**Remote control tracked flail mower, 1 m cut**

**Who needs it**
- Mowing contractors, councils and orchards with banks too steep for a ride-on and too large for a brushcutter.
- They buy from dealers, who service it with ordinary tools.

**Work**
- Cuts grass and light scrub 1000 mm wide.
- Cutting height set from the transmitter, at least 30 to 150 mm. For travel the flails lift 250 mm clear.
- The head rides over 40 mm roots by itself.
- Travels at 3.5 km/h on the level and turns on the spot.
- Climbs 15 degrees without a pause and 30 degrees in short climbs. It must hold there when stopped.
- 1.7 kW for travel in all. Electrics at 24 V, to suit dealers' chargers.
- Works a full day without plugging in.

**Must fit**
- The air-cooled diesel that we already buy: 10 kW at 3600 rpm, 25 mm keyed shaft 155 mm above its feet, four M10 holes on 140 by 224 mm.
- A small trailer: at most 1650 mm long, 1350 mm wide and 450 kg.
- 65 mm of ground clearance between the tracks.

**Surroundings and safety**
- Wet grass, dust, stones and wash-down.
- A lost signal or the stop button halts travel and flails.
- All belts covered. It must pass the thrown-object test of the market's mower standard.

**Business**
- 300 a year.
- Factory cost of 5,500 euros at most.
- We are a sheet metal and welding shop with a small machine shop. There is no money for moulds, patterns or press dies. Two fitters with one hoist build each machine.

**Design reasoning**

**What the bank asks**

I plan on 375 kg, or 3680 N. With rolling resistance at a tenth of the weight, 15 degrees takes 3680 × (0.259 + 0.097) = 1310 N and 30 degrees takes 2160 N. A turn on the spot, with grass friction of 0.6, takes 0.6 × 3680 × 0.75 / 4 / 0.85 = 490 N at each track, plus its rolling drag. The flails see stones, and the lift must carry a head of about 100 kg.

**Electric tracks, fed by the engine**

A hydrostatic drive would do the work, but it adds a pump, cooler, tank and hoses to a tight cost. Batteries alone fail: two motors at their rating draw 84 A, which empties a 33 Ah pair in under 25 minutes. So the diesel turns a 28 V, 90 A generator, and the batteries only cover peaks. Motors, clutch, contactor and fan together take 87 A.

Each track has an 850 W brushless motor on a 40:1 worm reducer. It gives 2.7 × 40 × 0.7 = 76 N m, with a peak of 160. At the sprocket's pitch radius of 105 mm the pair pulls 1450 N, or 3050 N for a short time. A 4 N m brake on each motor holds at least the same 3050 N, against 1840 N of weight component at 30 degrees.

The 25 mm C45 drive shaft sees 16 × 160 / (π × 0.025³) = 52 MPa of shear at peak in its full section. A flange bearing on the chassis side carries it, with the sprocket 81 mm further out. There the peak pull adds 32 × 1520 × 81 / (π × 25³) = 80 MPa of bending. Track tension and the keyways add to that; fatigue is still to be worked out.

**Why the sprocket stands high**

A rear sprocket at idler height would have a good wrap. But the reducer, tilted with its motor, reaches 93 mm below its output, and the idlers' axles stand 86 mm above the ground, so it would drag. I raise the sprocket to 190 mm, which makes the track a triangle. The price is a wrap of only 49 degrees, about one and a half teeth. The teeth are therefore 20 mm high, nearly square, cut from 12.7 mm wear plate, and bear on steel links in the track.

Two 60 × 40 × 3 tubes join the track frames to the chassis. Half the weight acts 100 mm outside the chassis side: 1840 × 100 / 2 / 7160 = 13 MPa in each tube. That assumes an even share; a shock at one idler loads one tube far more and must be calculated before release.

The deck slopes 7 degrees nose down. Its floor passes over the reducers at the rear and falls toward the head.

**Taking power to a head that moves**

A belt straight from crankshaft to rotor fails, because their distance changes by 74 mm over the lift. I put a jackshaft pulley on the lift pivot itself, so no belt changes length.

The rotor must be driven at its end, or the belts would leave an uncut strip. A jackshaft reaching that far would overhang the chassis by about 300 mm above the left track. Instead, arm belts feed a 20 mm cross shaft inside the head, and side belts go down to the rotor. Pulleys of 100, 112, 100 and 125 mm bring 3600 rpm down to 2880. All three stages use twin 13 mm cogged wedge belts, each with an idler on a screw-adjusted slider. The side drive then fits in a guard 104 mm deep.

The engine is bolted solid to a folded channel, which keeps its pulleys in line. An electromagnetic clutch with a brake sits on its shaft.

**The rotor**

Twenty stations stand 50 mm apart on an 88.9 mm tube. Each has one straight and two bent blades and sweeps 52 mm, so the swaths overlap. The tips run at a radius of 131 mm, or 39.5 m/s. Each station hangs on one M10 bolt through a C45 bush. Four staggered rows balance in force and couple. The journals are ground on one axis after welding, because welding pulls them out of line.

**Lift and float**

A self-locking 6000 N actuator pushes on the head from below the floor. Its lever about the pivot is shortest at full height, 121 mm. With 100 kg taken at 430 mm, it needs 981 × 430 / 121 = 3500 N. The rod's pin bears on the front end of a 35 mm slot, so the turned-up skids can raise the head about 12 degrees without moving the actuator. At 30 degrees a heel on the left arm lands on the engine bed.

**Made from plate and bar**

At 300 a year without dies, nearly every large piece is laser cut and folded. S235 plate of 4.8 to 12.7 mm carries most of the load, and DC01 of 1.5 and 3 mm makes tub, head skin and covers. Skids are S355; blades are wear steel with ground edges. Wheels and pulleys are turned from bar, and the shafts are cut from bar and ground. The pivot bosses are reamed in line after the chassis is welded. The guard's mesh is punched on a turret press, and the rotor's bearing cover is spun over a mandrel. Engine, gearmotors, generator, clutch, actuator, tracks, belts and bearings are bought.

**Wires and stops**

Battery current passes a 150 A fuse, the isolator and a contactor to two motor drivers. Long cables lie in clips on floor and bed, and pass sheet metal in grommets. The isolator's leads have loops, so that the console lifts off. A lost signal drops contactor, clutch and fuel solenoid, and the track brakes close.

**Build and service**

The chassis is welded and coated, then gets wheels, track drives, generator and engine. The head is built apart: its rotor rises into slots in the side plates. Then the head is pinned on, and electrics, covers and tracks follow. The pivot shaft is in two, joined by a sleeve. With the sleeve slid back, belts pass a 22 mm gap while the head stays on. Every blade can be changed with the rotor in place.

**Against the brief**

The model that follows still lacks three changes named below, the track spikes, the track keepers and a box for the control board; all hold up its release.

- Cut: met, 19 × 50 + 52 = 1002 mm over the flung blades, against 1000.
- Cutting height: met, about 20 to 200 mm against 30 to 150. The flails lift 300 mm clear against 250, and above 200 the controller is to drop the clutch. Full travel takes 20 s.
- Roots of 40 mm: the float gives more than 80 mm at the rotor; to be tested.
- Speed: met, up to 3.96 km/h on the level at 4000 rpm, against 3.5; 3 km/h at rated motor power.
- Turning: 490 N plus 184 N of drag, against 723 N per track. At 405 kg it takes about 725 N, so the peak torque has to help; to be tested.
- 15 degrees: not shown yet. The sum leaves about 140 N at 375 kg, but only 40 N at 405 kg, on an assumed rolling resistance; drag and motor heat are to be measured on a long climb.
- 30 degrees: missed on grip. Motors and brakes are strong enough for short climbs, but at a friction of 0.6 the tracks grip with 0.6 × 3680 × 0.866 = 1910 N, against 2160 N to climb and 1840 N to stand. They need bolt-on steel spikes that raise the friction above 0.68, though turning then takes peak torque. Grip, side stability and engine oil are to be tested.
- Travel power: met, 2 × 850 W at 24 V. Only the engine's own circuit is 12 V, with its own battery, which a 24 V charger can't serve; the buyer must be asked.
- Full day: met on the level, where mowing takes about 35 A against 90. All drives at their rating take 87 A, so the generator's hot output must be confirmed; while the lift takes its 5 A, for up to 20 s, the batteries help. At 87 A the generator takes over 2.4 kW from the flails.
- Engine fit: met, with 25 mm bores, 155 mm of height and M10 holes on 140 × 224 mm.
- Trailer: met in size. Width is 1209 mm of 1350; length is 1479 mm of 1650 at the worst lift angle. Mass is estimated at 375 kg, and guards and stiffer mounts may bring it to 405 of 450; fuel and spikes come on top, so it must be weighed.
- Clearance: met, 76 mm under the cross tubes, against 65.
- Stopping on a lost signal or the stop button: wired, but firmware and hand transmitter are outside this model; stopping time to be tested with them.
- Belts covered: met, by hood and belt wall, arm cover and tray, and side guard. Thrown objects: to be tested.
- Cost: not costed. Units and hours must be priced against 5,500 euros before release.
- Wet, dust and wash-down: not shown. The control board stands bare in the console, which the fan's grille leaves open, and needs a sealed box.
- Two fitters, one hoist, ordinary tools: hexagon and socket screws suit the dealers; lifts and build hours have yet to be planned.

Three weak spots remain open. The short wrap needs a well-tensioned track: a slack one can jump the teeth, and then neither motor nor brake holds the mower on a bank. A keeper close over the track at each sprocket, clear of the spikes' path, must prevent that, its gap to be tested in mud. The head stands 60 mm left, so the right track runs 59 mm outside the cut and passes must overlap. At low cuts the rear flap trails on the ground. Whether the last two will do is a question for the buyer, not yet answered.

design.py (build123d, millimetres) builds the pieces and their assembly, and ends with product, the parts list, where each made piece names the folder of its shop programs. Its other words: bodies: what moves as one, the first standing still; joins: how the copies of a body hold; joints: a tree, each at 0 in the pose drawn; loops: pins that close a linkage; couples: gears, screws, belts and cables; rolls: how it runs on the floor; cables: drawn only; order: each copy with the way it comes from, and how far; show: about six seconds of the product at work; along: threaded on before the wire is fixed; yearly: how many are made in a year; spec: the ratings, loads, sizes and flows of such a product; drives: what moves each axis. Part 1 of 4:

FILE: design.py
"""Remote control tracked flail mower: diesel engine, two 24 V track drives and a lifting head that cuts 1000 mm."""

import math

from build123d import *


# ---------------------------------------------------------------- sizes
# x runs to the right, y forward, z up. Pairs are (y, z).

THIN, SHEET, PLATE, TAB, HEAVY, STOUT, THICK = 1.52, 3.04, 4.76, 6.35, 7.94, 9.53, 12.7  # stock thicknesses
BEND_R = {THIN: 2, SHEET: 4, PLATE: 6}  # inner radii
THIN_R = BEND_R[THIN] + THIN
CLEAR = {3: 3.4, 4: 4.5, 5: 5.5, 6: 6.6, 8: 9, 10: 11, 12: 13.5}  # ISO 273 clearance holes
PITCH = {3: 0.5, 4: 0.7, 5: 0.8, 6: 1, 8: 1.25, 10: 1.5, 12: 1.75}
HEXAGON = {4: (7, 2.8, 3.2), 5: (8, 3.5, 4.7), 6: (10, 4, 5.2), 8: (13, 5.3, 6.8), 10: (16, 6.4, 8.4), 12: (18, 7.5, 10.8)}  # across flats, head, nut
KEYWAY = {20: (6, 6, 3.5, 2.8), 25: (8, 7, 4, 3.3)}  # DIN 6885 by shaft: width, height, depth in shaft, depth in hub
CLINCH_HOLE = {4: 5.4, 6: 8.7}
VENT = 5  # in tubes that are welded shut
WASHER_T = {8: 1.6, 10: 2}
END_WASHER_D, END_WASHER_T, END_TAP = 36, 3, 20  # washer and M8 bolt at the shafts' ends

# Tracks and wheels, from the ground
TRACK_X, TRACK_W = 425, 150
TRACK_PITCH, TRACK_LINKS, CARCASS, TREAD = 60, 33, 12, 14
GUIDE_X, GUIDE_W, GUIDE_H = 18, 14, 16  # two rows of guide lugs
IDLER_D, ROLLER_D, WHEEL_W, RIM_W, WAIST_D, WHEEL_BORE = 120, 90, 90, 17, 50, 37
IDLER_Y, ROLLER_Y = (110, 862), (252, 428, 640)
IDLER_Z, ROLLER_Z = CARCASS + TREAD + IDLER_D / 2, CARCASS + TREAD + ROLLER_D / 2
WHEEL_BEARING, JACK_BEARING = (20, 42, 12), (25, 52, 15)  # 6004-2RS C3 and 6205-2RS C3
PRESS, SLIDE_FIT = 0.015, 0.01  # the turning outer rings are tight in their seats (N7), the standing inner rings slide on (g6)
SEAT_RELIEF = 0.3  # one seat of each wheel is deeper, so that its two bearings aren't strained against each other
AXLE_L, AXLE_COLLAR, AXLE_TAP, AXLE_SPACER_L = 100.2, 25, 20, 5
SPROCKET, SPROCKET_TEETH, TOOTH_H = (340, 190), 11, 20  # teeth
TOOTH_FLANK = [(-2, 14.5), (8, 14), (TOOTH_H, 9, 3)]  # height and half width: nearly square where the track's steel links bear
SPROCKET_R = SPROCKET_TEETH * TRACK_PITCH / (2 * math.pi) - CARCASS / 2
HUB_D, HUB_SPIGOT, HUB_L = 50, 45, 80
BEAM_W, BEAM_TOP, BEAM_BOTTOM, BEAM_END = 110, 130, 45, 36
BEAM_WEB = (175, 790)  # the web ends short of the idlers
TAKE_UP = 30  # slot of the front idler
TENSION_Y, YOKE_Y, YOKE_W, YOKE_H = 727, 795, 99, 36
SPANNER_WINDOW = (36, 44)  # in the outer flange, at the tension nuts
CROSS_TUBE, CROSS_TUBE_Y, CROSS_TUBE_Z = (60, 40, 3), (510, 740), 96
CROSS_TUBE_L = 2 * TRACK_X - BEAM_W
BELLY, BELLY_L, BELLY_H, BELLY_BOLTS = Pos(0, 125, 122) * Rot(-7.5, 0, 0), 291, 44, [(85, 33), (270, 33)]  # under the motors
BELLY_LIP, BELLY_LIP_RISE, BELLY_LIP_X = 55, 40, 310  # turned up behind the cross tube, so that it rides over stones

# Track drives: NMRV050 worm reducers, motors to the rear
GEAR_X, GEAR_TILT, GEAR_W, GEAR_HUB_L, WORM_DROP = 138, 15, 86, 92, 50
GEAR_PCD, GEAR_PILOT, GEAR_TAP, GEAR_RATIO = 85, 70, 10, 40
GEAR_BRACKET_Y = (250, 500)  # along the deck's floor; its foot stands on the cross tube and takes the torque
MOTOR_SIZE, MOTOR_FRONT, MOTOR_BACK, BRAKE_BACK = 110, 75, 170, 195
MOTOR_BOX = (84, 22, 60)
SHAFT_D, DRIVE_KEY_L, SPACER_D, SPACER_WALL = 25, 50, 32, 3
# Flange bearings: flange, bolt spacing, hub diameter, flange thickness, hub height, overall height, bore, inner ring
UCF205, UCF206, UCFL204 = (95, 70, 68, 14, 27, 35.8, 25, 33.7), (108, 83, 80, 14, 31, 40.2, 30, 39.7), (113, 90, 60, 12, 25.5, 33.3, 20, 28.2)
RING_SET_IN, GRUB_IN, GRUB_L, GRUB_TURNS = 2, 4.5, 5, (120, 240)

# Deck: raked nose down; its sizes count from the console's lower rear edge
RAKE, DECK_ORIGIN = 7, (60, 480)
DECK = Pos(0, *DECK_ORIGIN) * Rot(-RAKE, 0, 0)
BODY_X, CHASSIS_X, CHASSIS_L = 370, 325, 835  # half widths, length
TUB_X, TUB_DEPTH, TUB_L, TUB_LIP = CHASSIS_X - PLATE, 167, 740, 15
FLOOR = SHEET - TUB_DEPTH
DECK_SCREW_X, CONSOLE_SCREW_Y, HOOD_SCREW_Y = 351, (40, 150), (430, 620, 800)  # from below
LIP_SCREW_X, LIP_DROP = (-305, 0, 305), 12
CONSOLE_L, CONSOLE_H, CONSOLE_REAR, CONSOLE_CREASE = 190, 195, 138, 115
SLOPE = math.degrees(math.atan2(CONSOLE_H - CONSOLE_REAR, CONSOLE_CREASE))
PANEL = Pos(0, CONSOLE_CREASE / 2, (CONSOLE_H + CONSOLE_REAR) / 2) * Rot(SLOPE, 0, 0)  # middle of the sloping face
PANEL_X, PANEL_SIZE, PANEL_WINDOW = -124, (384, 106), (356, 68)
PANEL_SCREWS = [(PANEL_X + x, y) for x in (-182, 0, 182) for y in (-44, 44)]
METER_X, METER_WINDOW = -262, (54, 28)
START_X, KEY_X, ISOLATOR_X, TOGGLE_X, RESET_X, SOCKET_X = -180, -88, -22, 36, 92, 236
RESET_Y, SOCKET_Y = -26, -18
FAN, FAN_SIZE, FAN_DEPTH, FAN_PITCH, GRILLE_D, GRILLE_CAP = (98, 88), 92, 25, 82.5, 106, (46, 16)
HOOD_REAR, HOOD_FRONT, HOOD_APEX, HOOD_NOSE, HOOD_R = 192, 831, (242, 355), (796, 169), 80
HOOD_STRIP_X, HOOD_NOTCH_Y, HOOD_TANK = -146, 378, (-175, 499)  # the hood is cut away round engine and tank, and covers the belts
HOOD_SKIRT, HOOD_SKIRT_X = (2, 38), -310  # its lower edge over the deck, and over the arm's belt cover
HOOD_VENTS = [((700, 48), (626, 98)), ((590, 76), (502, 140)), ((457, 120), (365, 194))]
SEAM_SCREWS, CHEEK_SCREWS = [(203, 37), (203, 132)], [(17, 65), (17, 135)]
BULKHEAD_Y = 183

# Electrics on the bulkhead, as (x, z), and in the tub
DRIVERS, DRIVER_SIZE, DRIVER_EARS = [(-250, 95), (105, 95)], (110, 80, 30), 122
CONTACTOR, CONTACTOR_EARS, FUSE, FUSE_EARS = (-111, 125), 60, (-45, 75), 76  # all clear of the batteries as they lift out
BOARD, BOARD_SIZE, BOARD_HOLES, STANDOFF_L = (255, 105), (150, 100, 1.6), (140, 90), 10
PLUGS = {"actuator": (-50, -39), "supply": (-22, -39), "clutch": (0, -39), "engine": (28, -39), "receiver": (52, -39),  # from the board's middle
         "right driver": (-55, 41), "left driver": (-37, 41), "lift": (-20, 41), "start": (-6, 41), "gauge": (7, 41), "contactor": (30, 41), "fan": (52, 41)}
RECEIVER, RECEIVER_EARS, AERIAL_L, STARTER_FUSE = (220, 105), 72, 135, (130, 35)
GROMMET_HOLE, FLOOR_GROMMETS, WALL_GROMMETS = 32, [(x, 164) for x in (-285, 62, 200)], [(x, 28) for x in (-235, -90, 222, 285)]
BATTERY, BATTERY_X, BATTERY_Y, POST_X, POST_Y, POST_H = (195, 130, 165), (-222, 0, 222), 80, 70, 40, 12
CLIP_REACH, CLIP_RUBBER = {5: 11.5, 7: 12, 9: 13}, {5: (3.62, 272), 7: (4.36, 278), 9: (5.03, 283)}  # P-clips by cable: from its axis to the screw; the liner's straight run and arc
CLIP_W, CLIP_T, CLIP_LINER, CLIP_BEND, CLIP_LEGS = 12, 0.8, 1.5, 1.5, 1.8
STARTER_RUN_X, START_RUN_X, RAM_RUN_X, CLUTCH_RUN_Z = 262, 282, 26, -30  # where the long cables lie on bed, floor and bulkhead
BED_CLIP_Y, RAM_CLIP_Y, CLUTCH_CLIP_X = (460, 660), (260, 380), (-180, -20, 150)
BAR_W, BAR_L, BAR_Y, BAR_BOLT_X = 34, 600, 60, (-111, 111)

# Engine, from its crankshaft, and what it drives
CRANK, CRANK_H, PTO_X = (560, 90), 155, -145
ENGINE_FEET, FOOT_T = [(x, y) for x in (-100, 40) for y in (-112, 112)], 14  # bolted solid, which keeps the pulleys in line
BED_L, BED_TOP = 282, CRANK[1] - CRANK_H  # a channel from side to side
BED_WINDOWS, BED_NOTCH = [((-235, -60), (130, 100)), ((-30, 0), (90, 170)), ((160, 0), (150, 200))], (42, 32, 30)  # the engine belts pass the notch
SHOULDER_X, CRANK_END_X, CRANK_KEY_L = -156, -255, 90
GENERATOR, GENERATOR_EARS, GENERATOR_BELT_X = (293, 150), 85, -172
EAR_T, REAR_EAR, GENERATOR_SWING = 14, 98, 12  # from the generator's face to its rear ear; degrees each way to tighten its belt
GENERATOR_STUDS = [(-48, -40), (-48, -75)]
WALL_X, WALL_MOUTH, WALL_FRONT = -148, 52, (820, 842)  # the wall that shuts the belts off from the engine bay and carries the generator
WALL_TOP = [(195, 172), (197, CONSOLE_H), (246, 349, 76), (793, 165, 4), (819, 38)]  # 4 under the hood
TANK_Y, TANK_Z, TANK_R, TANK_GAP = (-177, -66), (145, 330), 24, 5
THROTTLE, THROTTLE_X, THROTTLE_LEAN, THROTTLE_L = (335, 165), 243, 29, 141
POST_FLANGE_Z = 95  # the post's flange ends below the console's top
BRACE_W, BRACE_Z = 40, -18  # ties the throttle post to the chassis side

# Belts: ISO 4183 SPA grooves
GROOVE_W, GROOVE_PITCH, GROOVE_EDGE, GROOVE_DEPTH, BELT_BACK, BELT_H = 11, 15, 10, 11, 2.75, 10
GROOVE_ANGLES, SMALL_PULLEY = (34, 38), 118  # the narrower angle up to this diameter
CLUTCH_D, JACK_D, CROSS_D, ROTOR_PULLEY_D, CRANK_PULLEY_D, GENERATOR_D = 100, 112, 100, 125, 125, 71
TWIN_W = GROOVE_PITCH + 2 * GROOVE_EDGE
BELT_OFF = 60  # from the plate that carries a stage to the middle of its two belts
BACK_IDLER_D, GROOVED_IDLER_D, BELT_IDLER_HUB = 135, 80, 20  # a flat idler on the engine belts' backs, grooved ones inside the others
ENGINE_IDLER, ARM_IDLER, SIDE_IDLER = (115, 43.6), (114, 34.5), (97, 33.3)  # how far along, and how deep each pushes for belts of 907, 800 and 782
SLIDER_W, SLIDER_SLOT, SLIDER_TAIL = 32, (26, 94), 107  # about 20 to slacken, and 25 to take up a belt's tolerance and stretch
SLIDER_BOLTS = {"back": (54, 72), "inside": (48, 66)}
IDLER_LUG, IDLER_LUG_REACH, ADJUSTER_H = (26, 32), (44, 67, 50), 19  # a bolt, captive in the lug, screws each idler along its slot
STUD_D, STUD_L, STUD_TAP = 25, BELT_OFF - BELT_IDLER_HUB / 2 - HEAVY, 17
CROSS_SHAFT_D, CROSS_HUB_D, CROSS_KEY_L, ROTOR_KEY_L, LEAD_IN = 20, 36, 32, 25, 1

# Lift, from the ground
PIVOT, PIVOT_D, PIVOT_X = (835, 315), 25, 337
PIVOT_JOURNAL = 24.8  # play in the bushes for what welding leaves out of line
PIVOT_GAP, COUPLING_END, COUPLING_SCREW_X = (-150, -128), -88, (-180, -162, -117, -99)  # the shaft is in two; with the sleeve slid back, belts pass between them
PIVOT_BOSS_D, PIVOT_BOSS_L = 45, 22.5
ARM_X, ARM_BOSS_X, ARM_BOSS_L, ARM_R = 297, 271, 41.5, 36
BUSH_D, BUSH_L, BUSH_FLANGE, BUSH_PRESS = 28, 15, 1.5, 0.05
COLLAR_D, COLLAR_L, COLLAR_NOSE = 41, 14, 31
RAM_X, RAM_FOOT, RAM_EYE, RAM_SHUT, RAM_STROKE, RAM_PIN = -20, (715, 160), (1018, 150), 270, 100, 10
FLOAT, RAM_FORK = 35, 52  # the rod pushes on the front end of a slot, so the skids can lift the head 12 degrees and more
LIFT_RANGE = (-11, 27)  # the actuator's whole stroke: cut heights of 20 to 300; above 200, for travel, the controller drops the clutch
LIFT_STOP, HEEL_L, HEEL_H = 30, 115, 25  # the floating head rises until the left arm's heel lands on the engine bed

# Head, from the ground, at a cut height of 100
HEAD_X, HEAD_W = -60, 1040  # its middle, and its width over the side plates
HEAD_L, HEAD_R, HEAD_IN = HEAD_X - HEAD_W / 2, HEAD_X + HEAD_W / 2, HEAD_W - 2 * STOUT
ROTOR, CROSS, CROSS_BEARING_TURN = (1262, 230), (1062, 290), 55
SKIN = [(1053, 102), (1012, 323, 40), (1334, 416, 60), (1418, 300), (1455, 195)]
SKIN_LIP = 28  # below the baffle, for the rear flap
BAFFLE_LEAN = 21
WINDOW_X, WINDOW_Y, WINDOW_Z = -153.5, 1125, 205  # opening for the arm belts
ARM_COVER_X, ARM_COVER_WAY, ARM_COVER_SCREWS = -156, 45, [(905, 330), (998, 322)]  # the cover's inner face; it comes off forward and up
ARM_COVER_R, ARM_COVER_ARC, ARM_COVER_KNEE, ARM_COVER_END = 107, (78, 44), 17, (1140, 362)  # round the pivot it slides under the hood's edge
TRAY_R, TRAY_TAIL, TRAY_DEPTH, TRAY_FLOOR, TRAY_END_Z = 78, 204, 125, (88, 140), 201  # under the arm belts; its tail slides over the tub's lip
SKID_DROP, SKID_SLOPE, SKID_H, SKID_W, SKID_R, SKID_BOLTS, SKID_BOLT_H = 149, 11, 54, 45, 9, (-100, 100), 36  # level at the lowest cut
SKID_SOLE, SKID_HEEL, SKID_NOSE, SKID_RISE = (-130, 110), 40, 100, 30  # turned up at both ends
FILLER = (18, 129)  # from and to, below the rotor: shuts the slot by which it goes in
FLAP_T, FLAP_H, FLAP_STRIP_H, FLAP_EDGE = 5, 94, 24, (22, 14)  # front and rear, too short to fold into the flails; at low cuts the rear one trails on the ground
FLAP_BOLT_X = [190 * k - 475 for k in range(6)]
BELT_GUARD_DEPTH, BELT_GUARD_R, BELT_GUARD_LOBE, STANDOFF_D, STANDOFF_TAP = 104, (63, 48, 76), (97, -70), 14, 14
COVER_D, COVER_FLANGE, COVER_DEPTH, COVER_PCD = 150, 184, 62, 170  # over the right bearing
GUARD_FOOT, GUARD_LEAN, GUARD_H, GUARD_TUBE, GUARD_WALL, GUARD_R = (1322, 424), 8, 246, 25, 2, 50
GUARD_W, RAIL, RAIL_H, FOOT_BOLTS = HEAD_W + PLATE, (6, 14), 68, [(-18, -75), (-18, -35)]
GUARD = Pos(HEAD_X, *GUARD_FOOT) * Rot(-GUARD_LEAN, 0, 0)
MESH_HOLE, MESH_PITCH, MESH_COUNT, MESH_CORNER = 9, 12.5, (78, 12), 38
MESH_SIZE = (GUARD_W - GUARD_TUBE + 0.7, GUARD_H - RAIL_H - GUARD_TUBE / 2 + RAIL[1] / 2 + 0.35)

# Rotor. After welding its journals are ground on one axis, and it is balanced with its blades; its weights are left off
TUBE_D, TUBE_WALL, TUBE_L = 88.9, 5.5, 1014
PLUG_D, PLUG_L, JOURNAL_D, ROTOR_SLOT, GRINDING_STOCK = 77.8, 25, 30, 34, 0.3
JOURNAL_L = (HEAD_W - TUBE_L) / 2 + BELT_OFF - TWIN_W / 2
STUB_TIP = JOURNAL_L + TWIN_W - 0.5  # short of the pulley's face, so that the end bolt clamps the pulley
WRAP_RING_D = 112
STATION_PITCH, PIN_R = 50, 68
ROWS = (0, 1, 2, 3, 0, 1, 2, 3, 0, 2, 3, 1, 2, 3, 0, 1, 2, 3, 1, 0)  # quarter turns; opposite rows balance in force and couple
LUG_R, LUG_FOOT = 16, 44
BLADE_BUSH_D, BLADE_BUSH_L, BLADE_BOLT_D = 14, 17, 10  # three painted blades of the thickest plate still swing on it
LUG_GAP = BLADE_BUSH_L + 0.3  # room for the lugs' coat; the bolt draws them onto the bush
BLADE_EYE, BLADE_W, PADDLE_W, BLADE_KNEE, BLADE_LEG, PADDLE_L = 14.5, 32, 46, 33, 34, 24
BLADE_BEND, BLADE_R, BLADE_L, BEVEL, BEVEL_LAND = 35, 15, 60, 35, 0.4


# ---------------------------------------------------------------- geometry


def polar(length, degrees, start=(0, 0)):
    return (start[0] + length * math.cos(math.radians(degrees)), start[1] + length * math.sin(math.radians(degrees)))


def heading(a, b):
    return math.degrees(math.atan2(b[1] - a[1], b[0] - a[0]))


def shifted(start, degrees, along, across):
    """The point so far along a direction, and so far to its left."""
    return polar(across, degrees + 90, polar(along, degrees, start))


def less(a, b):
    return (a[0] - b[0], a[1] - b[1])


def on_ground(point):
    """A point of the deck, from the ground."""
    return shifted(DECK_ORIGIN, -RAKE, *point)


def on_deck(point):
    return shifted((0, 0), RAKE, *less(point, DECK_ORIGIN))


def square(side, middle=(0, 0)):
    return [(middle[0] + u * side / 2, middle[1] + v * side / 2) for u in (-1, 1) for v in (-1, 1)]


def outline(corners):
    """A face through corners; a third number rounds that corner."""
    with BuildSketch() as sketch:
        Polygon(*[corner[:2] for corner in corners], align=None)
        for u, v, radius in (corner for corner in corners if len(corner) == 3):
            fillet(sketch.vertices().sort_by_distance((u, v, 0))[0], radius)
    return sketch.sketch


def folded(corners, t):
    """The section of a folded sheet whose metal lies to the right of the corners; a third number is an inner radius."""
    points = [Vector(*corner[:2]) for corner in corners]
    ways = [(b - a).normalized() for a, b in zip(points, points[1:])]
    rights = [Vector(way.Y, -way.X) for way in ways]
    near, far = [], []
    for k, (corner, p) in enumerate(zip(corners, points)):
        a, b = rights[max(k - 1, 0)], rights[min(k, len(rights) - 1)]
        q, radii = p + (a + b) * (t / (1 + a.dot(b))), [(), ()]
        if 0 < k < len(points) - 1:
            r = corner[2] if len(corner) == 3 else BEND_R[t]
            radii = [(r + t,), (r,)] if a.cross(b).Z < 0 else [(r,), (r + t,)]
        near.append((p.X, p.Y, *radii[0]))
        far.append((q.X, q.Y, *radii[1]))
    return outline(near + far[::-1])


def runs(wheels):
    """The straight runs of a band that goes anticlockwise round wheels (u, v, radius); a negative radius lies on its back."""
    out = []
    for a, b in zip(wheels, wheels[1:] + wheels[:1]):
        normal = heading(a, b) - math.degrees(math.acos((a[2] - b[2]) / math.dist(a[:2], b[:2])))
        out.append((polar(a[2], normal, a), polar(b[2], normal, b)))
    return out


def band(wheels, grown=0):
    straights = runs([(u, v, r + grown) for u, v, r in wheels])
    with BuildLine() as path:
        for (a, b), (c, _) in zip(straights, straights[1:] + straights[:1]):
            Line(a, b)
            TangentArc(b, c, tangent=less(b, a))
    return path.wire()


def hull(wheels, grown=0):
    return Face(band(wheels, grown))


def holes(diameter, places):
    with Locations(*places):
        Circle(diameter / 2, mode=Mode.SUBTRACT)


def slot(width, a, b):
    with Locations(((a[0] + b[0]) / 2, (a[1] + b[1]) / 2)):
        SlotCenterToCenter(math.dist(a, b), width, rotation=heading(a, b), mode=Mode.SUBTRACT)


def block(x, y, z, mode=Mode.ADD):
    """A box between the limits given along each axis."""
    with Locations((sum(x) / 2, sum(y) / 2, sum(z) / 2)):
        Box(abs(x[1] - x[0]), abs(y[1] - y[0]), abs(z[1] - z[0]), mode=mode)


def rod(diameter, a, b, mode=Mode.ADD):
    """A cylinder from point a to point b."""
    a, b = Vector(a), Vector(b)
    with Locations(Plane((a + b) / 2, z_dir=b - a).location):
        Cylinder(diameter / 2, (b - a).length, mode=mode)


def disc(diameter, z0, z1, mode=Mode.ADD):
    rod(diameter, (0, 0, z0), (0, 0, z1), mode)


def bore(diameter, a, b):
    rod(diameter, a, b, Mode.SUBTRACT)


def turned(profile):
    """Revolves corners (radius, z) about z."""
    revolve(Plane.XZ * outline(profile), Axis.Z)


def tapped_end(diameter, z, way, depth):
    """A blind thread from the end at z, with the tap drill's run-out and point."""
    core, drilled = (diameter - PITCH[diameter]) / 2, depth + 3 * PITCH[diameter]
    profile = [(0, 0), (diameter / 2, 0), (diameter / 2, depth), (core, depth), (core, drilled), (0, drilled + 0.6 * core)]
    revolve(Plane.XZ * outline([(r, z + way * d) for r, d in profile]), Axis.Z, mode=Mode.SUBTRACT)


def shaft_keyway(shaft, z0, z1):
    width, _, depth, _ = KEYWAY[shaft]
    with BuildSketch(Plane.YZ.offset(shaft / 2 - depth)) as sketch:
        with Locations((0, (z0 + z1) / 2)):
            SlotOverall(z1 - z0, width, rotation=90)
    extrude(sketch.sketch, amount=depth + 1, mode=Mode.SUBTRACT)


def hub_keyway(shaft, z0, z1):
    width, _, _, depth = KEYWAY[shaft]
    block((0, shaft / 2 + depth), (-width / 2, width / 2), (z0, z1), Mode.SUBTRACT)


def trim(sketch, plane=Plane.YZ):
    """Keeps what lies inside the sketch, seen square to the plane."""
    extrude(plane * sketch, amount=2000, both=True, mode=Mode.INTERSECT)


def wall(y):
    """The plane (x, z) at y; a negative extrusion runs forward."""
    return Plane.XZ.offset(-y)


def across(x, point, way=1):
    """The place of a round piece whose z runs along way * x, with its own x forward."""
    return Plane((x, *point), x_dir=(0, 1, 0), z_dir=(way, 0, 0)).location


def lift(z):
    return Pos(0, 0, z)


FLIP = Rot(180, 0, 0)
BOTH = (-1, 1)

# ---------------------------------------------------------------- places that follow from the sizes

TRACK_WHEELS = [(*SPROCKET, SPROCKET_R), (IDLER_Y[0], IDLER_Z, IDLER_D / 2), (IDLER_Y[1], IDLER_Z, IDLER_D / 2)]
TOOTH_PHASE = heading(SPROCKET, runs(TRACK_WHEELS)[0][0])
HUB_X = CHASSIS_X + UCF205[5]
HUB_SHOULDER = TRACK_X - THICK / 2 - HUB_X
DRIVE_SHAFT_X = GEAR_X - GEAR_HUB_L / 2
DRIVE_SHAFT_L = HUB_X + HUB_L - DRIVE_SHAFT_X
SPACER_L = CHASSIS_X + RING_SET_IN - GEAR_X - GEAR_HUB_L / 2
GEAR_BOLTS = [polar(GEAR_PCD / 2, 45 + 90 * k - GEAR_TILT) for k in range(4)]
CRANK_AT, GENERATOR_AT = on_ground(CRANK), on_ground(GENERATOR)
ARM_BELT_X = -ARM_X + BELT_OFF
ENGINE_BELT_X, SIDE_BELT_X = ARM_BELT_X + 2 * GROOVE_PITCH, HEAD_L - BELT_OFF
JACK_W = TWIN_W + 2 * GROOVE_PITCH
JACK_X = ARM_BELT_X - TWIN_W / 2
CRANK_PULLEY_L = SHOULDER_X - GENERATOR_BELT_X + GROOVE_EDGE
CLUTCH_X = SHOULDER_X - CRANK_PULLEY_L
IDLER_BRACKET_X = ENGINE_BELT_X - BELT_OFF
TORQUE_ARM, TORQUE_PIN_L, TORQUE_PLAY = (45, -72), 10, 3  # the clutch's arm floats on a pin, so that its bearing isn't strained
CLUTCH_L = CLUTCH_X - IDLER_BRACKET_X + HEAVY + TORQUE_PIN_L - TORQUE_PLAY
CROSS_HUB_L = BELT_OFF - TWIN_W / 2 - UCFL204[5]
CROSS_SHAFT_X = SIDE_BELT_X - TWIN_W / 2
CROSS_SHAFT_L = ARM_BELT_X + TWIN_W / 2 - CROSS_SHAFT_X
CROSS_BOLTS = [polar(way * UCFL204[1] / 2, CROSS_BEARING_TURN, CROSS) for way in BOTH]
COVER_SCREWS = [polar(COVER_PCD / 2, 90 + 120 * k) for k in range(3)]
SKID_AT = polar(SKID_DROP, SKID_SLOPE - 90, ROTOR)
STANDOFFS = [shifted(CROSS, heading(CROSS, ROTOR), along, up) for along, up in ((62, 6), (131, 6))]
RAM_L = math.dist(RAM_FOOT, RAM_EYE)
# The clips on the deck, each with its cable's diameter
BED_CLIPS = [*[(9, Pos(STARTER_RUN_X, y, BED_TOP) * Rot(0, 0, 180)) for y in BED_CLIP_Y], *[(5, Pos(START_RUN_X, y, BED_TOP)) for y in BED_CLIP_Y]]
FLOOR_CLIPS = [(7, Pos(RAM_RUN_X, y, -TUB_DEPTH) * FLIP) for y in RAM_CLIP_Y]
WALL_CLIPS = [(5, Plane((x, BULKHEAD_Y, CLUTCH_RUN_Z), x_dir=(0, 0, -1), z_dir=(0, -1, 0)).location) for x in CLUTCH_CLIP_X]
BED_CLIP_SCREWS, FLOOR_CLIP_SCREWS, WALL_CLIP_SCREWS = ([place * Pos(CLIP_REACH[d], 0, 0) for d, place in clips] for clips in (BED_CLIPS, FLOOR_CLIPS, WALL_CLIPS))
GENERATOR_HINGE = (GENERATOR[0], GENERATOR[1] - GENERATOR_EARS)


def stage(a, a_d, b, b_d, along, push, kind):
    """A belt stage from a to b, with an idler on the back of its upper run or inside its lower one: its wheels, the idler's place, the slider's direction and its bolts."""
    way, run = heading(a, b), (a_d + (b_d - a_d) * along / math.dist(a, b)) / 2
    if kind == "back":
        r = BACK_IDLER_D / 2 + BELT_BACK
        idler = shifted(a, way, along, run + r - push)
        return [(*a, a_d / 2), (*b, b_d / 2), (*idler, -r)], idler, way - 90, SLIDER_BOLTS[kind]
    r = GROOVED_IDLER_D / 2
    idler = shifted(a, way, along, r - run - push)
    return [(*a, a_d / 2), (*idler, r), (*b, b_d / 2)], idler, way + 90, SLIDER_BOLTS[kind]


ENGINE_STAGE = stage(CRANK_AT, CLUTCH_D, PIVOT, JACK_D, *ENGINE_IDLER, "back")
ARM_STAGE = stage(PIVOT, JACK_D, CROSS, CROSS_D, *ARM_IDLER, "inside")
SIDE_STAGE = stage(CROSS, CROSS_D, ROTOR, ROTOR_PULLEY_D, *SIDE_IDLER, "inside")
GENERATOR_WHEELS = [(*GENERATOR_AT, GENERATOR_D / 2), (*CRANK_AT, CRANK_PULLEY_D / 2)]
BELT_GUARD = [(*CROSS, BELT_GUARD_R[0]), (*shifted(CROSS, heading(CROSS, ROTOR), *BELT_GUARD_LOBE), BELT_GUARD_R[1]), (*ROTOR, BELT_GUARD_R[2])]


def slider_bolts(belt_stage):
    return [polar(reach, belt_stage[2], belt_stage[1]) for reach in belt_stage[3]]


def from_rotor(points):
    return [(*less(point, ROTOR), *point[2:]) for point in points]


def inside_skin(k, start, degrees):
    """Where a line from start meets the inner face of the skin's facet k."""
    way = heading(SKIN[k], SKIN[k + 1])
    on_facet = shifted(SKIN[k], way, 0, -SHEET)
    gap = shifted((0, 0), -way, *less(on_facet, start))[1]
    return polar(gap / math.sin(math.radians(degrees - way)), degrees, start)


BAFFLE_WAY = 90 - BAFFLE_LEAN
BAFFLE_FOOT = shifted(SKIN[0], heading(*SKIN[:2]), 0, -SHEET)
BAFFLE_H = math.dist(BAFFLE_FOOT, inside_skin(1, BAFFLE_FOOT, BAFFLE_WAY))
SKIN_REAR, SKIN_FRONT = heading(*SKIN[:2]), heading(*SKIN[-2:])
# A flap's frame stands on the skin's outer face at its bolts, with y outward
FLAPS = [Pos(HEAD_X, *polar(-FLAP_EDGE[0], SKIN_FRONT, SKIN[-1])) * Rot(SKIN_FRONT + 90, 0, 0),
         Pos(HEAD_X, *polar(FLAP_EDGE[1] - SKIN_LIP, SKIN_REAR, SKIN[0])) * Rot(SKIN_REAR - 90, 0, 0) * Rot(0, 0, 180)]


def at_height(start, degrees, z):
    return polar((z - start[1]) / math.sin(math.radians(degrees)), degrees, start)


def round_pivot(radius, first, last):
    """The corner at which the tangents to a circle round the pivot meet."""
    return polar(radius / math.cos(math.radians((first - last) / 2)), (first + last) / 2, PIVOT)


def from_pivot(points):
    return [(*less(point, PIVOT), *point[2:]) for point in points]


def arm_cover_corners(inset):
    """The top of the arm belts' cover from rear to front, or a line so far under it."""
    r, (first, last) = ARM_COVER_R - inset, ARM_COVER_ARC
    return [shifted(PIVOT, first, r, 3), (*round_pivot(r, first, last), r - THIN), shifted(PIVOT, last, r, -ARM_COVER_KNEE - 0.4 * inset), less(ARM_COVER_END, (0, inset))]


ARM_WAY = heading(PIVOT, CROSS)
TRAY_CORNERS = [at_height(SKIN[0], SKIN_REAR, TRAY_END_Z), *[shifted(PIVOT, ARM_WAY, along, -TRAY_DEPTH) for along in TRAY_FLOOR[::-1]]]
TRAY_TANGENT = 360 + heading(PIVOT, TRAY_CORNERS[-1]) - math.degrees(math.acos(TRAY_R / math.dist(PIVOT, TRAY_CORNERS[-1])))


# ---------------------------------------------------------------- undercarriage


def track_frame(side):
    half, step = BEAM_W / 2, BEAM_TOP - 14
    rear, front = IDLER_Y[0] - BEAM_END, IDLER_Y[1] + BEAM_END + TAKE_UP / 3
    with BuildPart() as frame:
        extrude(wall(rear) * folded([(-half, BEAM_BOTTOM), (-half, BEAM_TOP), (half, BEAM_TOP), (half, BEAM_BOTTOM)], PLATE), amount=rear - front)
        trim(outline([(rear, BEAM_BOTTOM + 10, 28), (IDLER_Y[0] + 30, BEAM_BOTTOM), (IDLER_Y[1] - 30, BEAM_BOTTOM), (front, BEAM_BOTTOM + 10, 28),
                      (front, step, 24), (BEAM_WEB[1], step), (BEAM_WEB[1], BEAM_TOP + 1), (BEAM_WEB[0], BEAM_TOP + 1), (BEAM_WEB[0], step), (rear, step, 24)]))
        with BuildSketch(Plane.YZ):
            with Locations((IDLER_Y[0], IDLER_Z), *[(y, ROLLER_Z) for y in ROLLER_Y]):
                Circle(CLEAR[10] / 2)
            with Locations((IDLER_Y[1] - TAKE_UP / 6, IDLER_Z)):
                SlotCenterToCenter(TAKE_UP, CLEAR[10])
        extrude(amount=BEAM_W, both=True, mode=Mode.SUBTRACT)
        with BuildSketch(Plane.XY.offset(BEAM_TOP)):
            with Locations((0, SPROCKET[0])):
                RectangleRounded(26, 220, 6)  # the sprocket dips through the web
        extrude(amount=-PLATE, mode=Mode.SUBTRACT)
        with BuildSketch(Plane.YZ):
            with Locations((TENSION_Y + HEAVY / 2, IDLER_Z)):
                RectangleRounded(*SPANNER_WINDOW, 5)
        extrude(amount=side * BEAM_W, mode=Mode.SUBTRACT)
    return frame.part


def make_left_track_frame():
    return track_frame(-1)


def make_right_track_frame():
    return track_frame(1)


def make_tension_plate():
    half, top, low = BEAM_W / 2 - PLATE - 0.2, BEAM_TOP - PLATE - IDLER_Z, -30
    with BuildPart() as plate:
        with BuildSketch(wall(0)):
            add(outline([(-half, low), (half, low), (half, top - 7), (half - 7, top), (7 - half, top), (-half, top - 7)]))
            holes(CLEAR[12], [(0, 0)])
        extrude(amount=-HEAVY)
    return plate.part


def make_yoke():
    half, reach = YOKE_W / 2, IDLER_Y[1] - YOKE_Y
    with BuildPart() as yoke:
        extrude(folded([(half, reach + 8), (half, 0), (-half, 0), (-half, reach + 8)], SHEET), amount=YOKE_H / 2, both=True)
        with BuildSketch(Plane.YZ):
            with Locations((reach + 10.1, 0)):
                SlotCenterToCenter(20, WHEEL_BEARING[0] + 0.3)  # forks over the axle
        extrude(amount=YOKE_W, both=True, mode=Mode.SUBTRACT)
        bore(CLEAR[12], (0, -1, 0), (0, 10, 0))
    return yoke.part


def make_yoke_bar():
    """Carries the tension bolt's push out to the yoke's legs."""
    with BuildPart() as bar:
        with BuildSketch(wall(0)):
            RectangleRounded(YOKE_W - 2, YOKE_H, 2)
            holes(CLEAR[12], [(0, 0)])
        extrude(amount=THICK)
    return bar.part


def wheel(diameter):
    r, half, seat = diameter / 2, WHEEL_W / 2, (WHEEL_BEARING[1] - PRESS) / 2

    def side(depth):
        return [(WHEEL_BORE / 2, half - depth), (seat, half - depth), (seat, half - 0.8), (seat + 0.8, half), (r - 1.5, half), (r, half - 1.5), (r, half - RIM_W), (WAIST_D / 2, half - RIM_W)]

    with BuildPart() as part:
        turned(side(WHEEL_BEARING[2] + SEAT_RELIEF) + [(radius, -z) for radius, z in side(WHEEL_BEARING[2])[::-1]])
    return part.part


def make_idler():
    return wheel(IDLER_D)


def make_roller():
    return wheel(ROLLER_D)


def make_wheel_axle():
    r, half, shoulder = (WHEEL_BEARING[0] - SLIDE_FIT) / 2, AXLE_L / 2, WHEEL_W / 2 - WHEEL_BEARING[2]
    side = [(AXLE_COLLAR / 2, shoulder), (r, shoulder), (r, half - 0.8), (r - 0.8, half), (0, half)]
    with BuildPart() as axle:
        turned(side + [(radius, -z) for radius, z in side[::-1]])
        for way in BOTH:
            tapped_end(10, way * half, -way, AXLE_TAP)
    return axle.part


def make_axle_spacer():
    return sleeve(AXLE_COLLAR, WHEEL_BEARING[0] + 0.2, AXLE_SPACER_L, 0.3)


def make_cross_tube():
    width, height, thickness = CROSS_TUBE
    with BuildPart() as tube:
        with BuildSketch(Plane.YZ):
            RectangleRounded(width, height, 2 * thickness)
            RectangleRounded(width - 2 * thickness, height - 2 * thickness, thickness, mode=Mode.SUBTRACT)
        extrude(amount=CROSS_TUBE_L / 2, both=True)
        bore(VENT, (0, 0, 0), (0, 0, -height))
    return tube.part


def make_sprocket():
    with BuildPart() as sprocket:
        with BuildSketch():
            Circle(SPROCKET_R)
            with PolarLocations(SPROCKET_R, SPROCKET_TEETH):
                add(outline([(height, -half, *radius) for height, half, *radius in TOOTH_FLANK] + TOOTH_FLANK[::-1]))
            holes(HUB_SPIGOT + 0.4, [(0, 0)])
            holes(32, [polar(60, 72 * k) for k in range(5)])
        extrude(amount=THICK)
    return sprocket.part


def make_sprocket_hub():
    r, spigot, hole = HUB_D / 2, HUB_SPIGOT / 2, SHAFT_D / 2
    with BuildPart() as hub:
        turned([(hole + 0.5, 0), (16, 0), (r, r - 16), (r, HUB_SHOULDER), (spigot, HUB_SHOULDER), (spigot, HUB_L - 1), (spigot - 1, HUB_L),
                (hole + 0.5, HUB_L), (hole, HUB_L - 0.5), (hole, 0.5)])
        hub_keyway(SHAFT_D, 0, HUB_L)
    return hub.part


def shaft_blank(diameter, length):
    """A plain shaft with a lead-in at each end."""
    with BuildPart() as blank:
        disc(diameter, 0, length)
        chamfer(blank.edges().filter_by(GeomType.CIRCLE), LEAD_IN)
    return blank.part


def make_drive_shaft():
    with BuildPart() as shaft:
        add(shaft_blank(SHAFT_D, DRIVE_SHAFT_L))
        for z, way in ((0, 1), (DRIVE_SHAFT_L, -1)):
            shaft_keyway(SHAFT_D, z - DRIVE_KEY_L, z + DRIVE_KEY_L)  # open ended: the keys slide in last
            tapped_end(8, z, way, END_TAP)
    return shaft.part


def make_drive_spacer():
    return sleeve(SPACER_D, SPACER_D - 2 * SPACER_WALL, SPACER_L, 0)


def make_track():
    """Rubber track 150 x 60 x 33 with chevron lugs, as it lies on its wheels."""
    cord, half = band(TRACK_WHEELS, CARCASS / 2), TRACK_W / 2

    def link(k):
        at = k / TRACK_LINKS % 1
        p, t = cord.position_at(at), cord.tangent_at(at)
        return Plane(p, x_dir=t, z_dir=(t.Y, -t.X, 0))  # x along the track, y across it, z outward

    with BuildPart() as lugs:
        for side, stagger in ((1, 0), (-1, 0.5)):
            lug = outline([(-26, 10 * side), (-2, 10 * side), (14, 42 * side), (28, (half + 1) * side), (2, (half + 1) * side), (-10, 42 * side)])
            extrude([(link(k + stagger).offset(-12) * lug).face() for k in range(TRACK_LINKS)], amount=40)
        extrude(hull(TRACK_WHEELS, CARCASS + TREAD) - hull(TRACK_WHEELS, CARCASS / 2), amount=half, both=True, mode=Mode.INTERSECT)
    with BuildPart() as track:
        extrude(hull(TRACK_WHEELS, CARCASS) - hull(TRACK_WHEELS), amount=half, both=True)
        add(lugs.part)
        with Locations(*[link(k + 0.5).location * Pos(0, side * GUIDE_X, -(CARCASS + GUIDE_H) / 2 + 1) for k in range(TRACK_LINKS) for side in BOTH]):
            Box(20, GUIDE_W, GUIDE_H + 2)
        with Locations(*[link(k).location for k in range(TRACK_LINKS)]):
            Box(34, 18, 2 * CARCASS, mode=Mode.SUBTRACT)  # the sprocket's teeth go in here, between steel links that are moulded in
    return track.part


# ---------------------------------------------------------------- chassis


def chassis_side(side):
    """The right side, or its mirror image."""
    pivot, axle, sill = on_deck(PIVOT), on_deck(SPROCKET), CROSS_TUBE_Z
    with BuildPart() as plate:
        extrude(wall(THIN) * folded([(TUB_X, -400), (TUB_X, 0), (BODY_X, 0)], PLATE), amount=THIN - CHASSIS_L)
        trim(outline([(THIN, 1), (THIN, -245), (22, -300, 15), (*on_deck((290, sill)), 60), (*on_deck((800, sill)), 15), (CHASSIS_L, -130, 30), (CHASSIS_L, 1)]))
        with BuildSketch(Plane.YZ):
            with Locations(*[on_deck((y, sill)) for y in CROSS_TUBE_Y]):
                RectangleRounded(CROSS_TUBE[0] + 0.6, CROSS_TUBE[1], 2 * CROSS_TUBE[2], rotation=RAKE)
            with Locations(pivot):
                Circle(PIVOT_BOSS_D / 2 + 0.2)
            with Locations(axle):
                Circle(SHAFT_D / 2 + 8)
            with Locations(*[on_deck(point) for point in square(UCF205[1], SPROCKET)]):
                Circle(CLEAR[10] / 2)
            with Locations(*[on_deck(tuple((BELLY * Pos(0, *point)).position)[1:]) for point in BELLY_BOLTS]):
                Circle(CLEAR[6] / 2)
        extrude(amount=BODY_X, mode=Mode.SUBTRACT)
        for y in CONSOLE_SCREW_Y + HOOD_SCREW_Y * (side < 0):
            bore(CLEAR[6], (DECK_SCREW_X, y, 1), (DECK_SCREW_X, y, -PLATE - 1))
        if side < 0:
            mirror(about=Plane.YZ, mode=Mode.REPLACE)
    return plate.part


def make_left_side():
    return chassis_side(-1)


def make_right_side():
    return chassis_side(1)


def make_tub():
    with BuildPart() as tub:
        extrude(Plane.YZ * folded([(TUB_L, 32 - TUB_DEPTH), (TUB_L, -TUB_DEPTH), (THIN, -TUB_DEPTH), (THIN, TUB_LIP)], SHEET), amount=TUB_X, both=True)
        with BuildSketch(Plane.XY.offset(-TUB_DEPTH)):
            with Locations(*FLOOR_GROMMETS):
                Circle(GROMMET_HOLE / 2)
            with Locations(*[(x, CRANK[0] + y) for x, y in ENGINE_FEET]):
                Circle(18)  # drains, and the way to the engine's bolts
            with Locations(*[(x, BAR_Y) for x in BAR_BOLT_X]):
                Circle(CLEAR[8] / 2)
            with Locations(*[(x, TUB_L - 20) for x in (-300, 0, 300)]):
                Circle(5)  # drains at the low end
            with Locations(*[(place.position.X, place.position.Y) for place in FLOOR_CLIP_SCREWS]):
                Circle(CLEAR[5] / 2)
        extrude(amount=SHEET, mode=Mode.SUBTRACT)
        for x in LIP_SCREW_X:
            bore(CLINCH_HOLE[6], (x, 0, 0), (x, 10, 0))
    return tub.part


def make_belly_plate():
    low, top = -SHEET, BELLY_H
    with BuildPart() as plate:
        extrude(wall(0) * folded([(TUB_X, top), (TUB_X, low), (-TUB_X, low), (-TUB_X, top)], SHEET), amount=-BELLY_L)
        trim(outline([(0, low - 1), (BELLY_L, low - 1), (BELLY_L, top, 10), (50, top, 10), (0, 20)]))
        knee = (BELLY_L + 4, low)
        extrude(Plane.YZ * folded([polar(BELLY_LIP, BELLY_LIP_RISE, knee), knee, (BELLY_L, low)], SHEET), amount=BELLY_LIP_X, both=True)
        for point in BELLY_BOLTS:
            bore(CLINCH_HOLE[6], (-CHASSIS_X, *point), (CHASSIS_X, *point))
    return plate.part


def ears(middle, spacing, upright=False):
    return [(middle[0], middle[1] + way * spacing / 2) if upright else (middle[0] + way * spacing / 2, middle[1]) for way in BOTH]


REAR_SCREWS = [*ears(DRIVERS[0], DRIVER_EARS), *ears(DRIVERS[1], DRIVER_EARS), *ears(CONTACTOR, CONTACTOR_EARS, True), *ears(FUSE, FUSE_EARS)]
RECEIVER_SCREWS, STARTER_FUSE_SCREWS = ears(RECEIVER, RECEIVER_EARS), ears(STARTER_FUSE, FUSE_EARS)
BOARD_SCREWS = [(BOARD[0] + u * BOARD_HOLES[0] / 2, BOARD[1] + v * BOARD_HOLES[1] / 2) for u in BOTH for v in BOTH]


def make_bulkhead():
    left, right, top = THIN - BODY_X, BODY_X - 4, CONSOLE_H - 4
    with BuildPart() as bulkhead:
        extrude(Plane.XY.offset(FLOOR) * folded([(right, BULKHEAD_Y), (left, BULKHEAD_Y), (left, BULKHEAD_Y + 32)], SHEET), amount=top - FLOOR)
        trim(outline([(-TUB_X, FLOOR), (TUB_X, FLOOR), (TUB_X, 7), (right, 7), (right, top), (left + 12, top), (left + 12, 170), (left - 1, 170), (left - 1, 7), (-TUB_X, 7)]), Plane.XZ)
        with BuildSketch(wall(BULKHEAD_Y)):
            for diameter, places in ((GROMMET_HOLE, WALL_GROMMETS), (CLINCH_HOLE[4], REAR_SCREWS + RECEIVER_SCREWS + STARTER_FUSE_SCREWS), (4.2, BOARD_SCREWS),
                                     (CLINCH_HOLE[6], CHEEK_SCREWS), (CLEAR[5], [(place.position.X, place.position.Z) for place in WALL_CLIP_SCREWS])):
                with Locations(*places):
                    Circle(diameter / 2)
        extrude(amount=-SHEET, mode=Mode.SUBTRACT)
        for point in SEAM_SCREWS:
            bore(CLINCH_HOLE[6], (left - 1, *point), (left + SHEET + 1, *point))
    return bulkhead.part


def make_engine_bed():
    half, (width, back, down) = BED_L / 2, BED_NOTCH
    with BuildPart() as bed:
        extrude(Plane.YZ * folded([(-half, FLOOR), (-half, BED_TOP), (half, BED_TOP), (half, FLOOR)], PLATE), amount=TUB_X, both=True)
        with BuildSketch(Plane.XY.offset(BED_TOP)):
            for middle, size in BED_WINDOWS:
                with Locations(middle):
                    RectangleRounded(*size, 25)
            with Locations(*ENGINE_FEET):
                Circle(CLEAR[10] / 2)
            with Locations(*[(place.position.X, place.position.Y - CRANK[0]) for place in BED_CLIP_SCREWS]):
                Circle(2.5)
        extrude(amount=-PLATE, mode=Mode.SUBTRACT)
        with BuildSketch(Plane.XY.offset(BED_TOP)):
            with Locations((ENGINE_BELT_X, half)):
                RectangleRounded(width, 2 * back, 8)
        extrude(amount=-down, mode=Mode.SUBTRACT)
        for side in BOTH:
            bore(24, (side * 250, -BED_L, FLOOR), (side * 250, BED_L, FLOOR))  # drains
    return bed.part


def make_belt_wall():
    rear, pivot, low = BULKHEAD_Y + SHEET, on_deck(PIVOT), FLOOR + 10
    bed = [(CRANK[0] + side * (BED_L / 2 + 0.3), BED_TOP, PLATE) for side in BOTH]
    lip = [(TUB_L - 12, FLOOR), (TUB_L - 5, FLOOR + 7), (TUB_L - 5, FLOOR + 31, 2), (TUB_L + 2, FLOOR + 31, 2), (TUB_L + 2, low)]
    with BuildLine() as swing:  # of the generator's upper bolt
        CenterArc(GENERATOR_HINGE, 2 * GENERATOR_EARS, 90 - GENERATOR_SWING, 2 * GENERATOR_SWING)
    with BuildPart() as plate:
        with BuildSketch(Plane.YZ):
            add(outline([(rear, FLOOR), (bed[0][0], FLOOR), *bed, (bed[1][0], FLOOR), *lip, (WALL_FRONT[1], low, 15), (WALL_FRONT[1], pivot[1]), (WALL_FRONT[0], pivot[1]),
                         *WALL_TOP[::-1], (rear, WALL_TOP[0][1])]))
            slot(WALL_MOUTH, pivot, (CHASSIS_L + WALL_MOUTH, pivot[1]))
            with Locations((CRANK[0] + sum(TANK_Y) / 2, CRANK[1] + sum(TANK_Z) / 2)):
                RectangleRounded(TANK_Y[1] - TANK_Y[0] + 2 * TANK_GAP, TANK_Z[1] - TANK_Z[0] + 2 * TANK_GAP, TANK_R + TANK_GAP, mode=Mode.SUBTRACT)
            holes(60, [CRANK])
            holes(CLEAR[10], [GENERATOR_HINGE])
            holes(GENERATOR_D + 9, [GENERATOR])  # its pulley passes, and its shaft swings in here
            SlotArc(swing.line.edge(), CLEAR[10], mode=Mode.SUBTRACT)
        extrude(amount=-SHEET)
    return plate.part


def make_generator_bracket():
    """A column beside the belt wall that takes the generator's rear ear."""
    (y, z), rear = GENERATOR_HINGE, BULKHEAD_Y + SHEET
    front = y + 28
    with BuildPart() as bracket:
        extrude(Plane.XY.offset(FLOOR) * folded([(0, front), (REAR_EAR, front), (REAR_EAR, rear)], SHEET), amount=z + EAR_T - FLOOR)
        trim(outline([(rear, FLOOR), (front + 1, FLOOR), (front + 1, z - 17), (y + 18, z - 17), (y + 18, z + EAR_T, 10), (y - 18, z + EAR_T, 10), (rear, z - 17)]))
        bore(CLEAR[10], (REAR_EAR - 10, y, z), (REAR_EAR + 1, y, z))
        bore(24, (REAR_EAR / 2, front - 10, FLOOR), (REAR_EAR / 2, front + 1, FLOOR))  # drain
    return bracket.part


def make_reducer_bracket():
    rear, front = (less(on_ground((y, -TUB_DEPTH)), SPROCKET) for y in GEAR_BRACKET_Y)
    foot = [less((CROSS_TUBE_Y[0] + side * (CROSS_TUBE[0] / 2 - 2 * CROSS_TUBE[2]), CROSS_TUBE_Z + CROSS_TUBE[1] / 2), SPROCKET) for side in BOTH]
    with BuildPart() as bracket:
        with BuildSketch(Plane.YZ):
            add(outline([rear, (-56, -56, 45), (90, -56, 60), *foot, front]))
            holes(GEAR_PILOT + 0.5, [(0, 0)])
            holes(CLEAR[8], GEAR_BOLTS)
            holes(80, [(125, 5)])
        extrude(amount=TAB / 2, both=True)
    return bracket.part


def make_idler_bracket():
    _, idler, way, _ = ENGINE_STAGE
    nose = [(*shifted(on_deck(idler), way + RAKE, -IDLER_LUG_REACH[0] - HEAVY - 5, side * 20), 5) for side in BOTH]
    with BuildPart() as bracket:
        with BuildSketch(Plane.YZ):
            add(outline([(690, BED_TOP), (690, 25, 30), *nose[::-1], (640, 52, 40), (612, 36, 10), (580, 12, 10), (580, BED_TOP)]))
            holes(8, [on_deck(point) for point in slider_bolts(ENGINE_STAGE)] + [(CRANK[0] + TORQUE_ARM[0], CRANK[1] + TORQUE_ARM[1])])
        extrude(amount=-HEAVY)
    return bracket.part


THROTTLE_SCREWS = ears(THROTTLE, 36, True)

def make_throttle_post():
    with BuildPart() as post:
        extrude(Plane.XY.offset(FLOOR) * folded([(-35, THROTTLE[0] + 28), (0, THROTTLE[0] + 28), (0, THROTTLE[0] - 20)], SHEET), amount=THROTTLE[1] + 30 - FLOOR)
        y, z = THROTTLE
        trim(outline([(y - 20, FLOOR), (y + 29, FLOOR), (y + 29, POST_FLANGE_Z), (y + 18, POST_FLANGE_Z), (y + 18, z + 28, 15), (y - 20, z + 28, 15)]))
        for point in THROTTLE_SCREWS:
            bore(CLEAR[6], (-10, *point), (1, *point))
    return post.part


def make_throttle_brace():
    with BuildPart() as brace:
        with BuildSketch():
            Rectangle(TUB_X - THROTTLE_X, BRACE_W, align=(Align.MIN, Align.CENTER))
        extrude(amount=SHEET)
    return brace.part


def make_actuator_lug():
    top, y = CROSS_TUBE_Z + CROSS_TUBE[1] / 2 - RAM_FOOT[1], CROSS_TUBE_Y[1] - RAM_FOOT[0]
    with BuildPart() as lug:
        with BuildSketch(Plane.YZ):
            add(outline([(y + 24, top), (13, top + 8), (13, 13, 10), (-16, 13, 12), (-26, top - 30), (y - CROSS_TUBE[0] / 2, top - 30), (y - CROSS_TUBE[0] / 2, top)]))
            holes(RAM_PIN + 0.2, [(0, 0)])
        extrude(amount=TAB / 2, both=True)
    return lug.part


def sleeve(outside, inside, length, edge=0.6):
    with BuildPart() as part:
        disc(outside, 0, length)
        disc(inside, 0, length, Mode.SUBTRACT)
        if edge:
            chamfer(part.edges().filter_by(GeomType.CIRCLE), edge)
    return part.part


def make_pivot_boss():
    return sleeve(PIVOT_BOSS_D, PIVOT_D, PIVOT_BOSS_L)


PIVOT_SHAFT_L, PIVOT_STUB_L, COUPLING_X = PIVOT_X - PIVOT_GAP[1], PIVOT_X + PIVOT_GAP[0], JACK_X + JACK_W
JACK_SEAT = (PIVOT_X + JACK_X - 2, PIVOT_X + COUPLING_X)


def make_pivot_shaft():
    """Its z runs inward from the right side."""
    with BuildPart() as shaft:
        add(shaft_blank(PIVOT_JOURNAL, PIVOT_SHAFT_L))
        tapped_end(8, 0, 1, END_TAP)
    return shaft.part


def make_pivot_stub():
    """Carries the left arm and the jackshaft pulley."""
    journal, seat, tip, (start, end) = PIVOT_JOURNAL / 2, (PIVOT_D - SLIDE_FIT) / 2, PIVOT_STUB_L, JACK_SEAT
    with BuildPart() as part:
        turned([(0, 0), (journal - LEAD_IN, 0), (journal, LEAD_IN), (journal, start - 1), (seat, start), (seat, end), (journal, end + 1), (journal, tip - LEAD_IN), (journal - LEAD_IN, tip), (0, tip)])
        tapped_end(8, 0, 1, END_TAP)
    return part.part


def make_pivot_sleeve():
    """Joins stub and shaft; its nose holds the jackshaft's bearing."""
    r, hole, length = COLLAR_D / 2, PIVOT_D / 2, COUPLING_END - COUPLING_X
    with BuildPart() as part:
        turned([(hole + 0.5, 0), (COLLAR_NOSE / 2, 0), (COLLAR_NOSE / 2, 2), (r, 2), (r, length - 0.6), (r - 0.6, length), (hole + 0.5, length), (hole, length - 0.5), (hole, 0.5)])
        for x in COUPLING_SCREW_X:
            bore(6, (0, 0, x - COUPLING_X), (COLLAR_D, 0, x - COUPLING_X))
    return part.part


def make_collar():
    r, hole = COLLAR_D / 2, PIVOT_D / 2 + 0.05
    with BuildPart() as collar:
        turned([(hole, 0), (COLLAR_NOSE / 2, 0), (COLLAR_NOSE / 2, 2), (r, 2), (r, COLLAR_L - 0.6), (r - 0.6, COLLAR_L), (hole, COLLAR_L)])
        bore(6, (0, 0, COLLAR_L / 2 + 1), (COLLAR_D, 0, COLLAR_L / 2 + 1))
    return collar.part


def make_battery_stop():
    """Lies between two batteries and takes their corners."""
    half, waist = BATTERY[1] / 2 + 0.4, BAR_BOLT_X[1] - BATTERY[0] / 2 - 0.4
    with BuildPart() as stop:
        with BuildSketch():
            Rectangle(2 * waist, 2 * half)
            with Locations(*[(0, way * (half + 2.75)) for way in BOTH]):
                RectangleRounded(60, 5.5, 2)
            holes(CLEAR[8], [(0, BAR_Y - BATTERY_Y)])
        extrude(amount=PLATE)
    return stop.part


def make_battery_bar():
    with BuildPart() as bar:
        with BuildSketch():
            RectangleRounded(BAR_L, BAR_W, 6)
            holes(CLEAR[8], [(x, 0) for x in BAR_BOLT_X])
        extrude(amount=HEAVY)
    return bar.part


# ---------------------------------------------------------------- belt drive


def groove_half(height, pitch_d=SMALL_PULLEY):
    """Half the width of a groove so far above its pitch line."""
    return GROOVE_W / 2 + height * math.tan(math.radians(GROOVE_ANGLES[pitch_d > SMALL_PULLEY] / 2))


def rim(pitch_d, grooves, z):
    """The corners of a pulley's rim that begins at z."""
    r, length = pitch_d / 2, 2 * GROOVE_EDGE + (grooves - 1) * GROOVE_PITCH
    corners = [(r + BELT_BACK - 0.5, z), (r + BELT_BACK, z + 0.5)]
    for k in range(grooves):
        middle = z + GROOVE_EDGE + k * GROOVE_PITCH
        corners += [(r + h, middle + way * groove_half(h, pitch_d)) for way, h in ((-1, BELT_BACK), (-1, -GROOVE_DEPTH), (1, -GROOVE_DEPTH), (1, BELT_BACK))]
    return corners + [(r + BELT_BACK, z + length - 0.5), (r + BELT_BACK - 0.5, z + length)]


def keyed_pulley(pitch_d, grooves, shaft, hub_d=0, hub_l=0):
    hole, corners = shaft / 2, rim(pitch_d, grooves, hub_l)
    length, hub = corners[-1][1], [(hub_d / 2, 0), (hub_d / 2, hub_l)] if hub_l else []
    with BuildPart() as pulley:
        turned([(hole + 0.5, 0), *hub, *corners, (hole + 0.5, length), (hole, length - 0.5), (hole, 0.5)])
        hub_keyway(shaft, 0, length)
    return pulley.part


def make_crank_pulley():
    return keyed_pulley(CRANK_PULLEY_D, 1, SHAFT_D, 45, CRANK_PULLEY_L - 2 * GROOVE_EDGE)


def make_cross_pulley():
    with BuildPart() as pulley:
        add(keyed_pulley(CROSS_D, 2, CROSS_SHAFT_D, CROSS_HUB_D, CROSS_HUB_L))
        bore(5, (0, 0, CROSS_HUB_L / 2), (0, CROSS_HUB_D, CROSS_HUB_L / 2))  # set screw
    return pulley.part


def make_rotor_pulley():
    return keyed_pulley(ROTOR_PULLEY_D, 2, SHAFT_D)


def make_jackshaft_pulley():
    seat, width = (JACK_BEARING[1] - PRESS) / 2, JACK_BEARING[2]
    near, far = ([(seat + 0.8, 0), (seat, 0.8), (seat, depth), (seat - 3, depth)] for depth in (width, width + SEAT_RELIEF))
    with BuildPart() as pulley:
        turned(rim(JACK_D, 4, 0) + [(r, JACK_W - z) for r, z in far] + near[::-1])
    return pulley.part


def make_cross_shaft():
    with BuildPart() as shaft:
        add(shaft_blank(CROSS_SHAFT_D, CROSS_SHAFT_L))
        for z, way in ((0, 1), (CROSS_SHAFT_L, -1)):
            shaft_keyway(CROSS_SHAFT_D, z - CROSS_KEY_L, z + CROSS_KEY_L)
            tapped_end(8, z, way, END_TAP)
    return shaft.part


def make_idler_slider():
    with BuildPart() as slider:
        with BuildSketch():
            with Locations(((SLIDER_TAIL - SLIDER_W / 2) / 2, 0)):
                RectangleRounded(SLIDER_TAIL + SLIDER_W / 2, SLIDER_W, 10)
            slot(CLEAR[8], (SLIDER_SLOT[0], 0), (SLIDER_SLOT[1], 0))
        extrude(amount=HEAVY)
    return slider.part


def stud_blank():
    with BuildPart() as stud:
        turned([(0, 0), (STUD_D / 2, 0), (STUD_D / 2, STUD_L - 0.6), (STUD_D / 2 - 0.6, STUD_L), (0, STUD_L)])
        tapped_end(10, STUD_L, -1, STUD_TAP)
    return stud.part


def make_idler_stud():
    with BuildPart() as stud:
        add(stud_blank())
        bore(8, (-STUD_D, 0, ADJUSTER_H - HEAVY), (STUD_D, 0, ADJUSTER_H - HEAVY))
    return stud.part


def make_idler_lug():
    width, height = IDLER_LUG
    with BuildPart() as lug:
        with BuildSketch(Plane.YZ):
            add(outline([(-width / 2, 0), (width / 2, 0), (width / 2, height, 8), (-width / 2, height, 8)]))
            holes(CLEAR[8], [(0, ADJUSTER_H)])
        extrude(amount=-HEAVY)
    return lug.part


def belt(wheels):
    path = band(wheels)
    start, end = runs(wheels)[0]
    way = Vector(*less(end, start)).normalized()
    section = outline([(h, side * groove_half(h)) for side, h in ((1, BELT_BACK), (-1, BELT_BACK), (-1, BELT_BACK - BELT_H), (1, BELT_BACK - BELT_H))])
    with BuildPart() as part:
        sweep(Plane((*start, 0), x_dir=(way.Y, -way.X, 0), z_dir=way) * section, path)
    return part.part
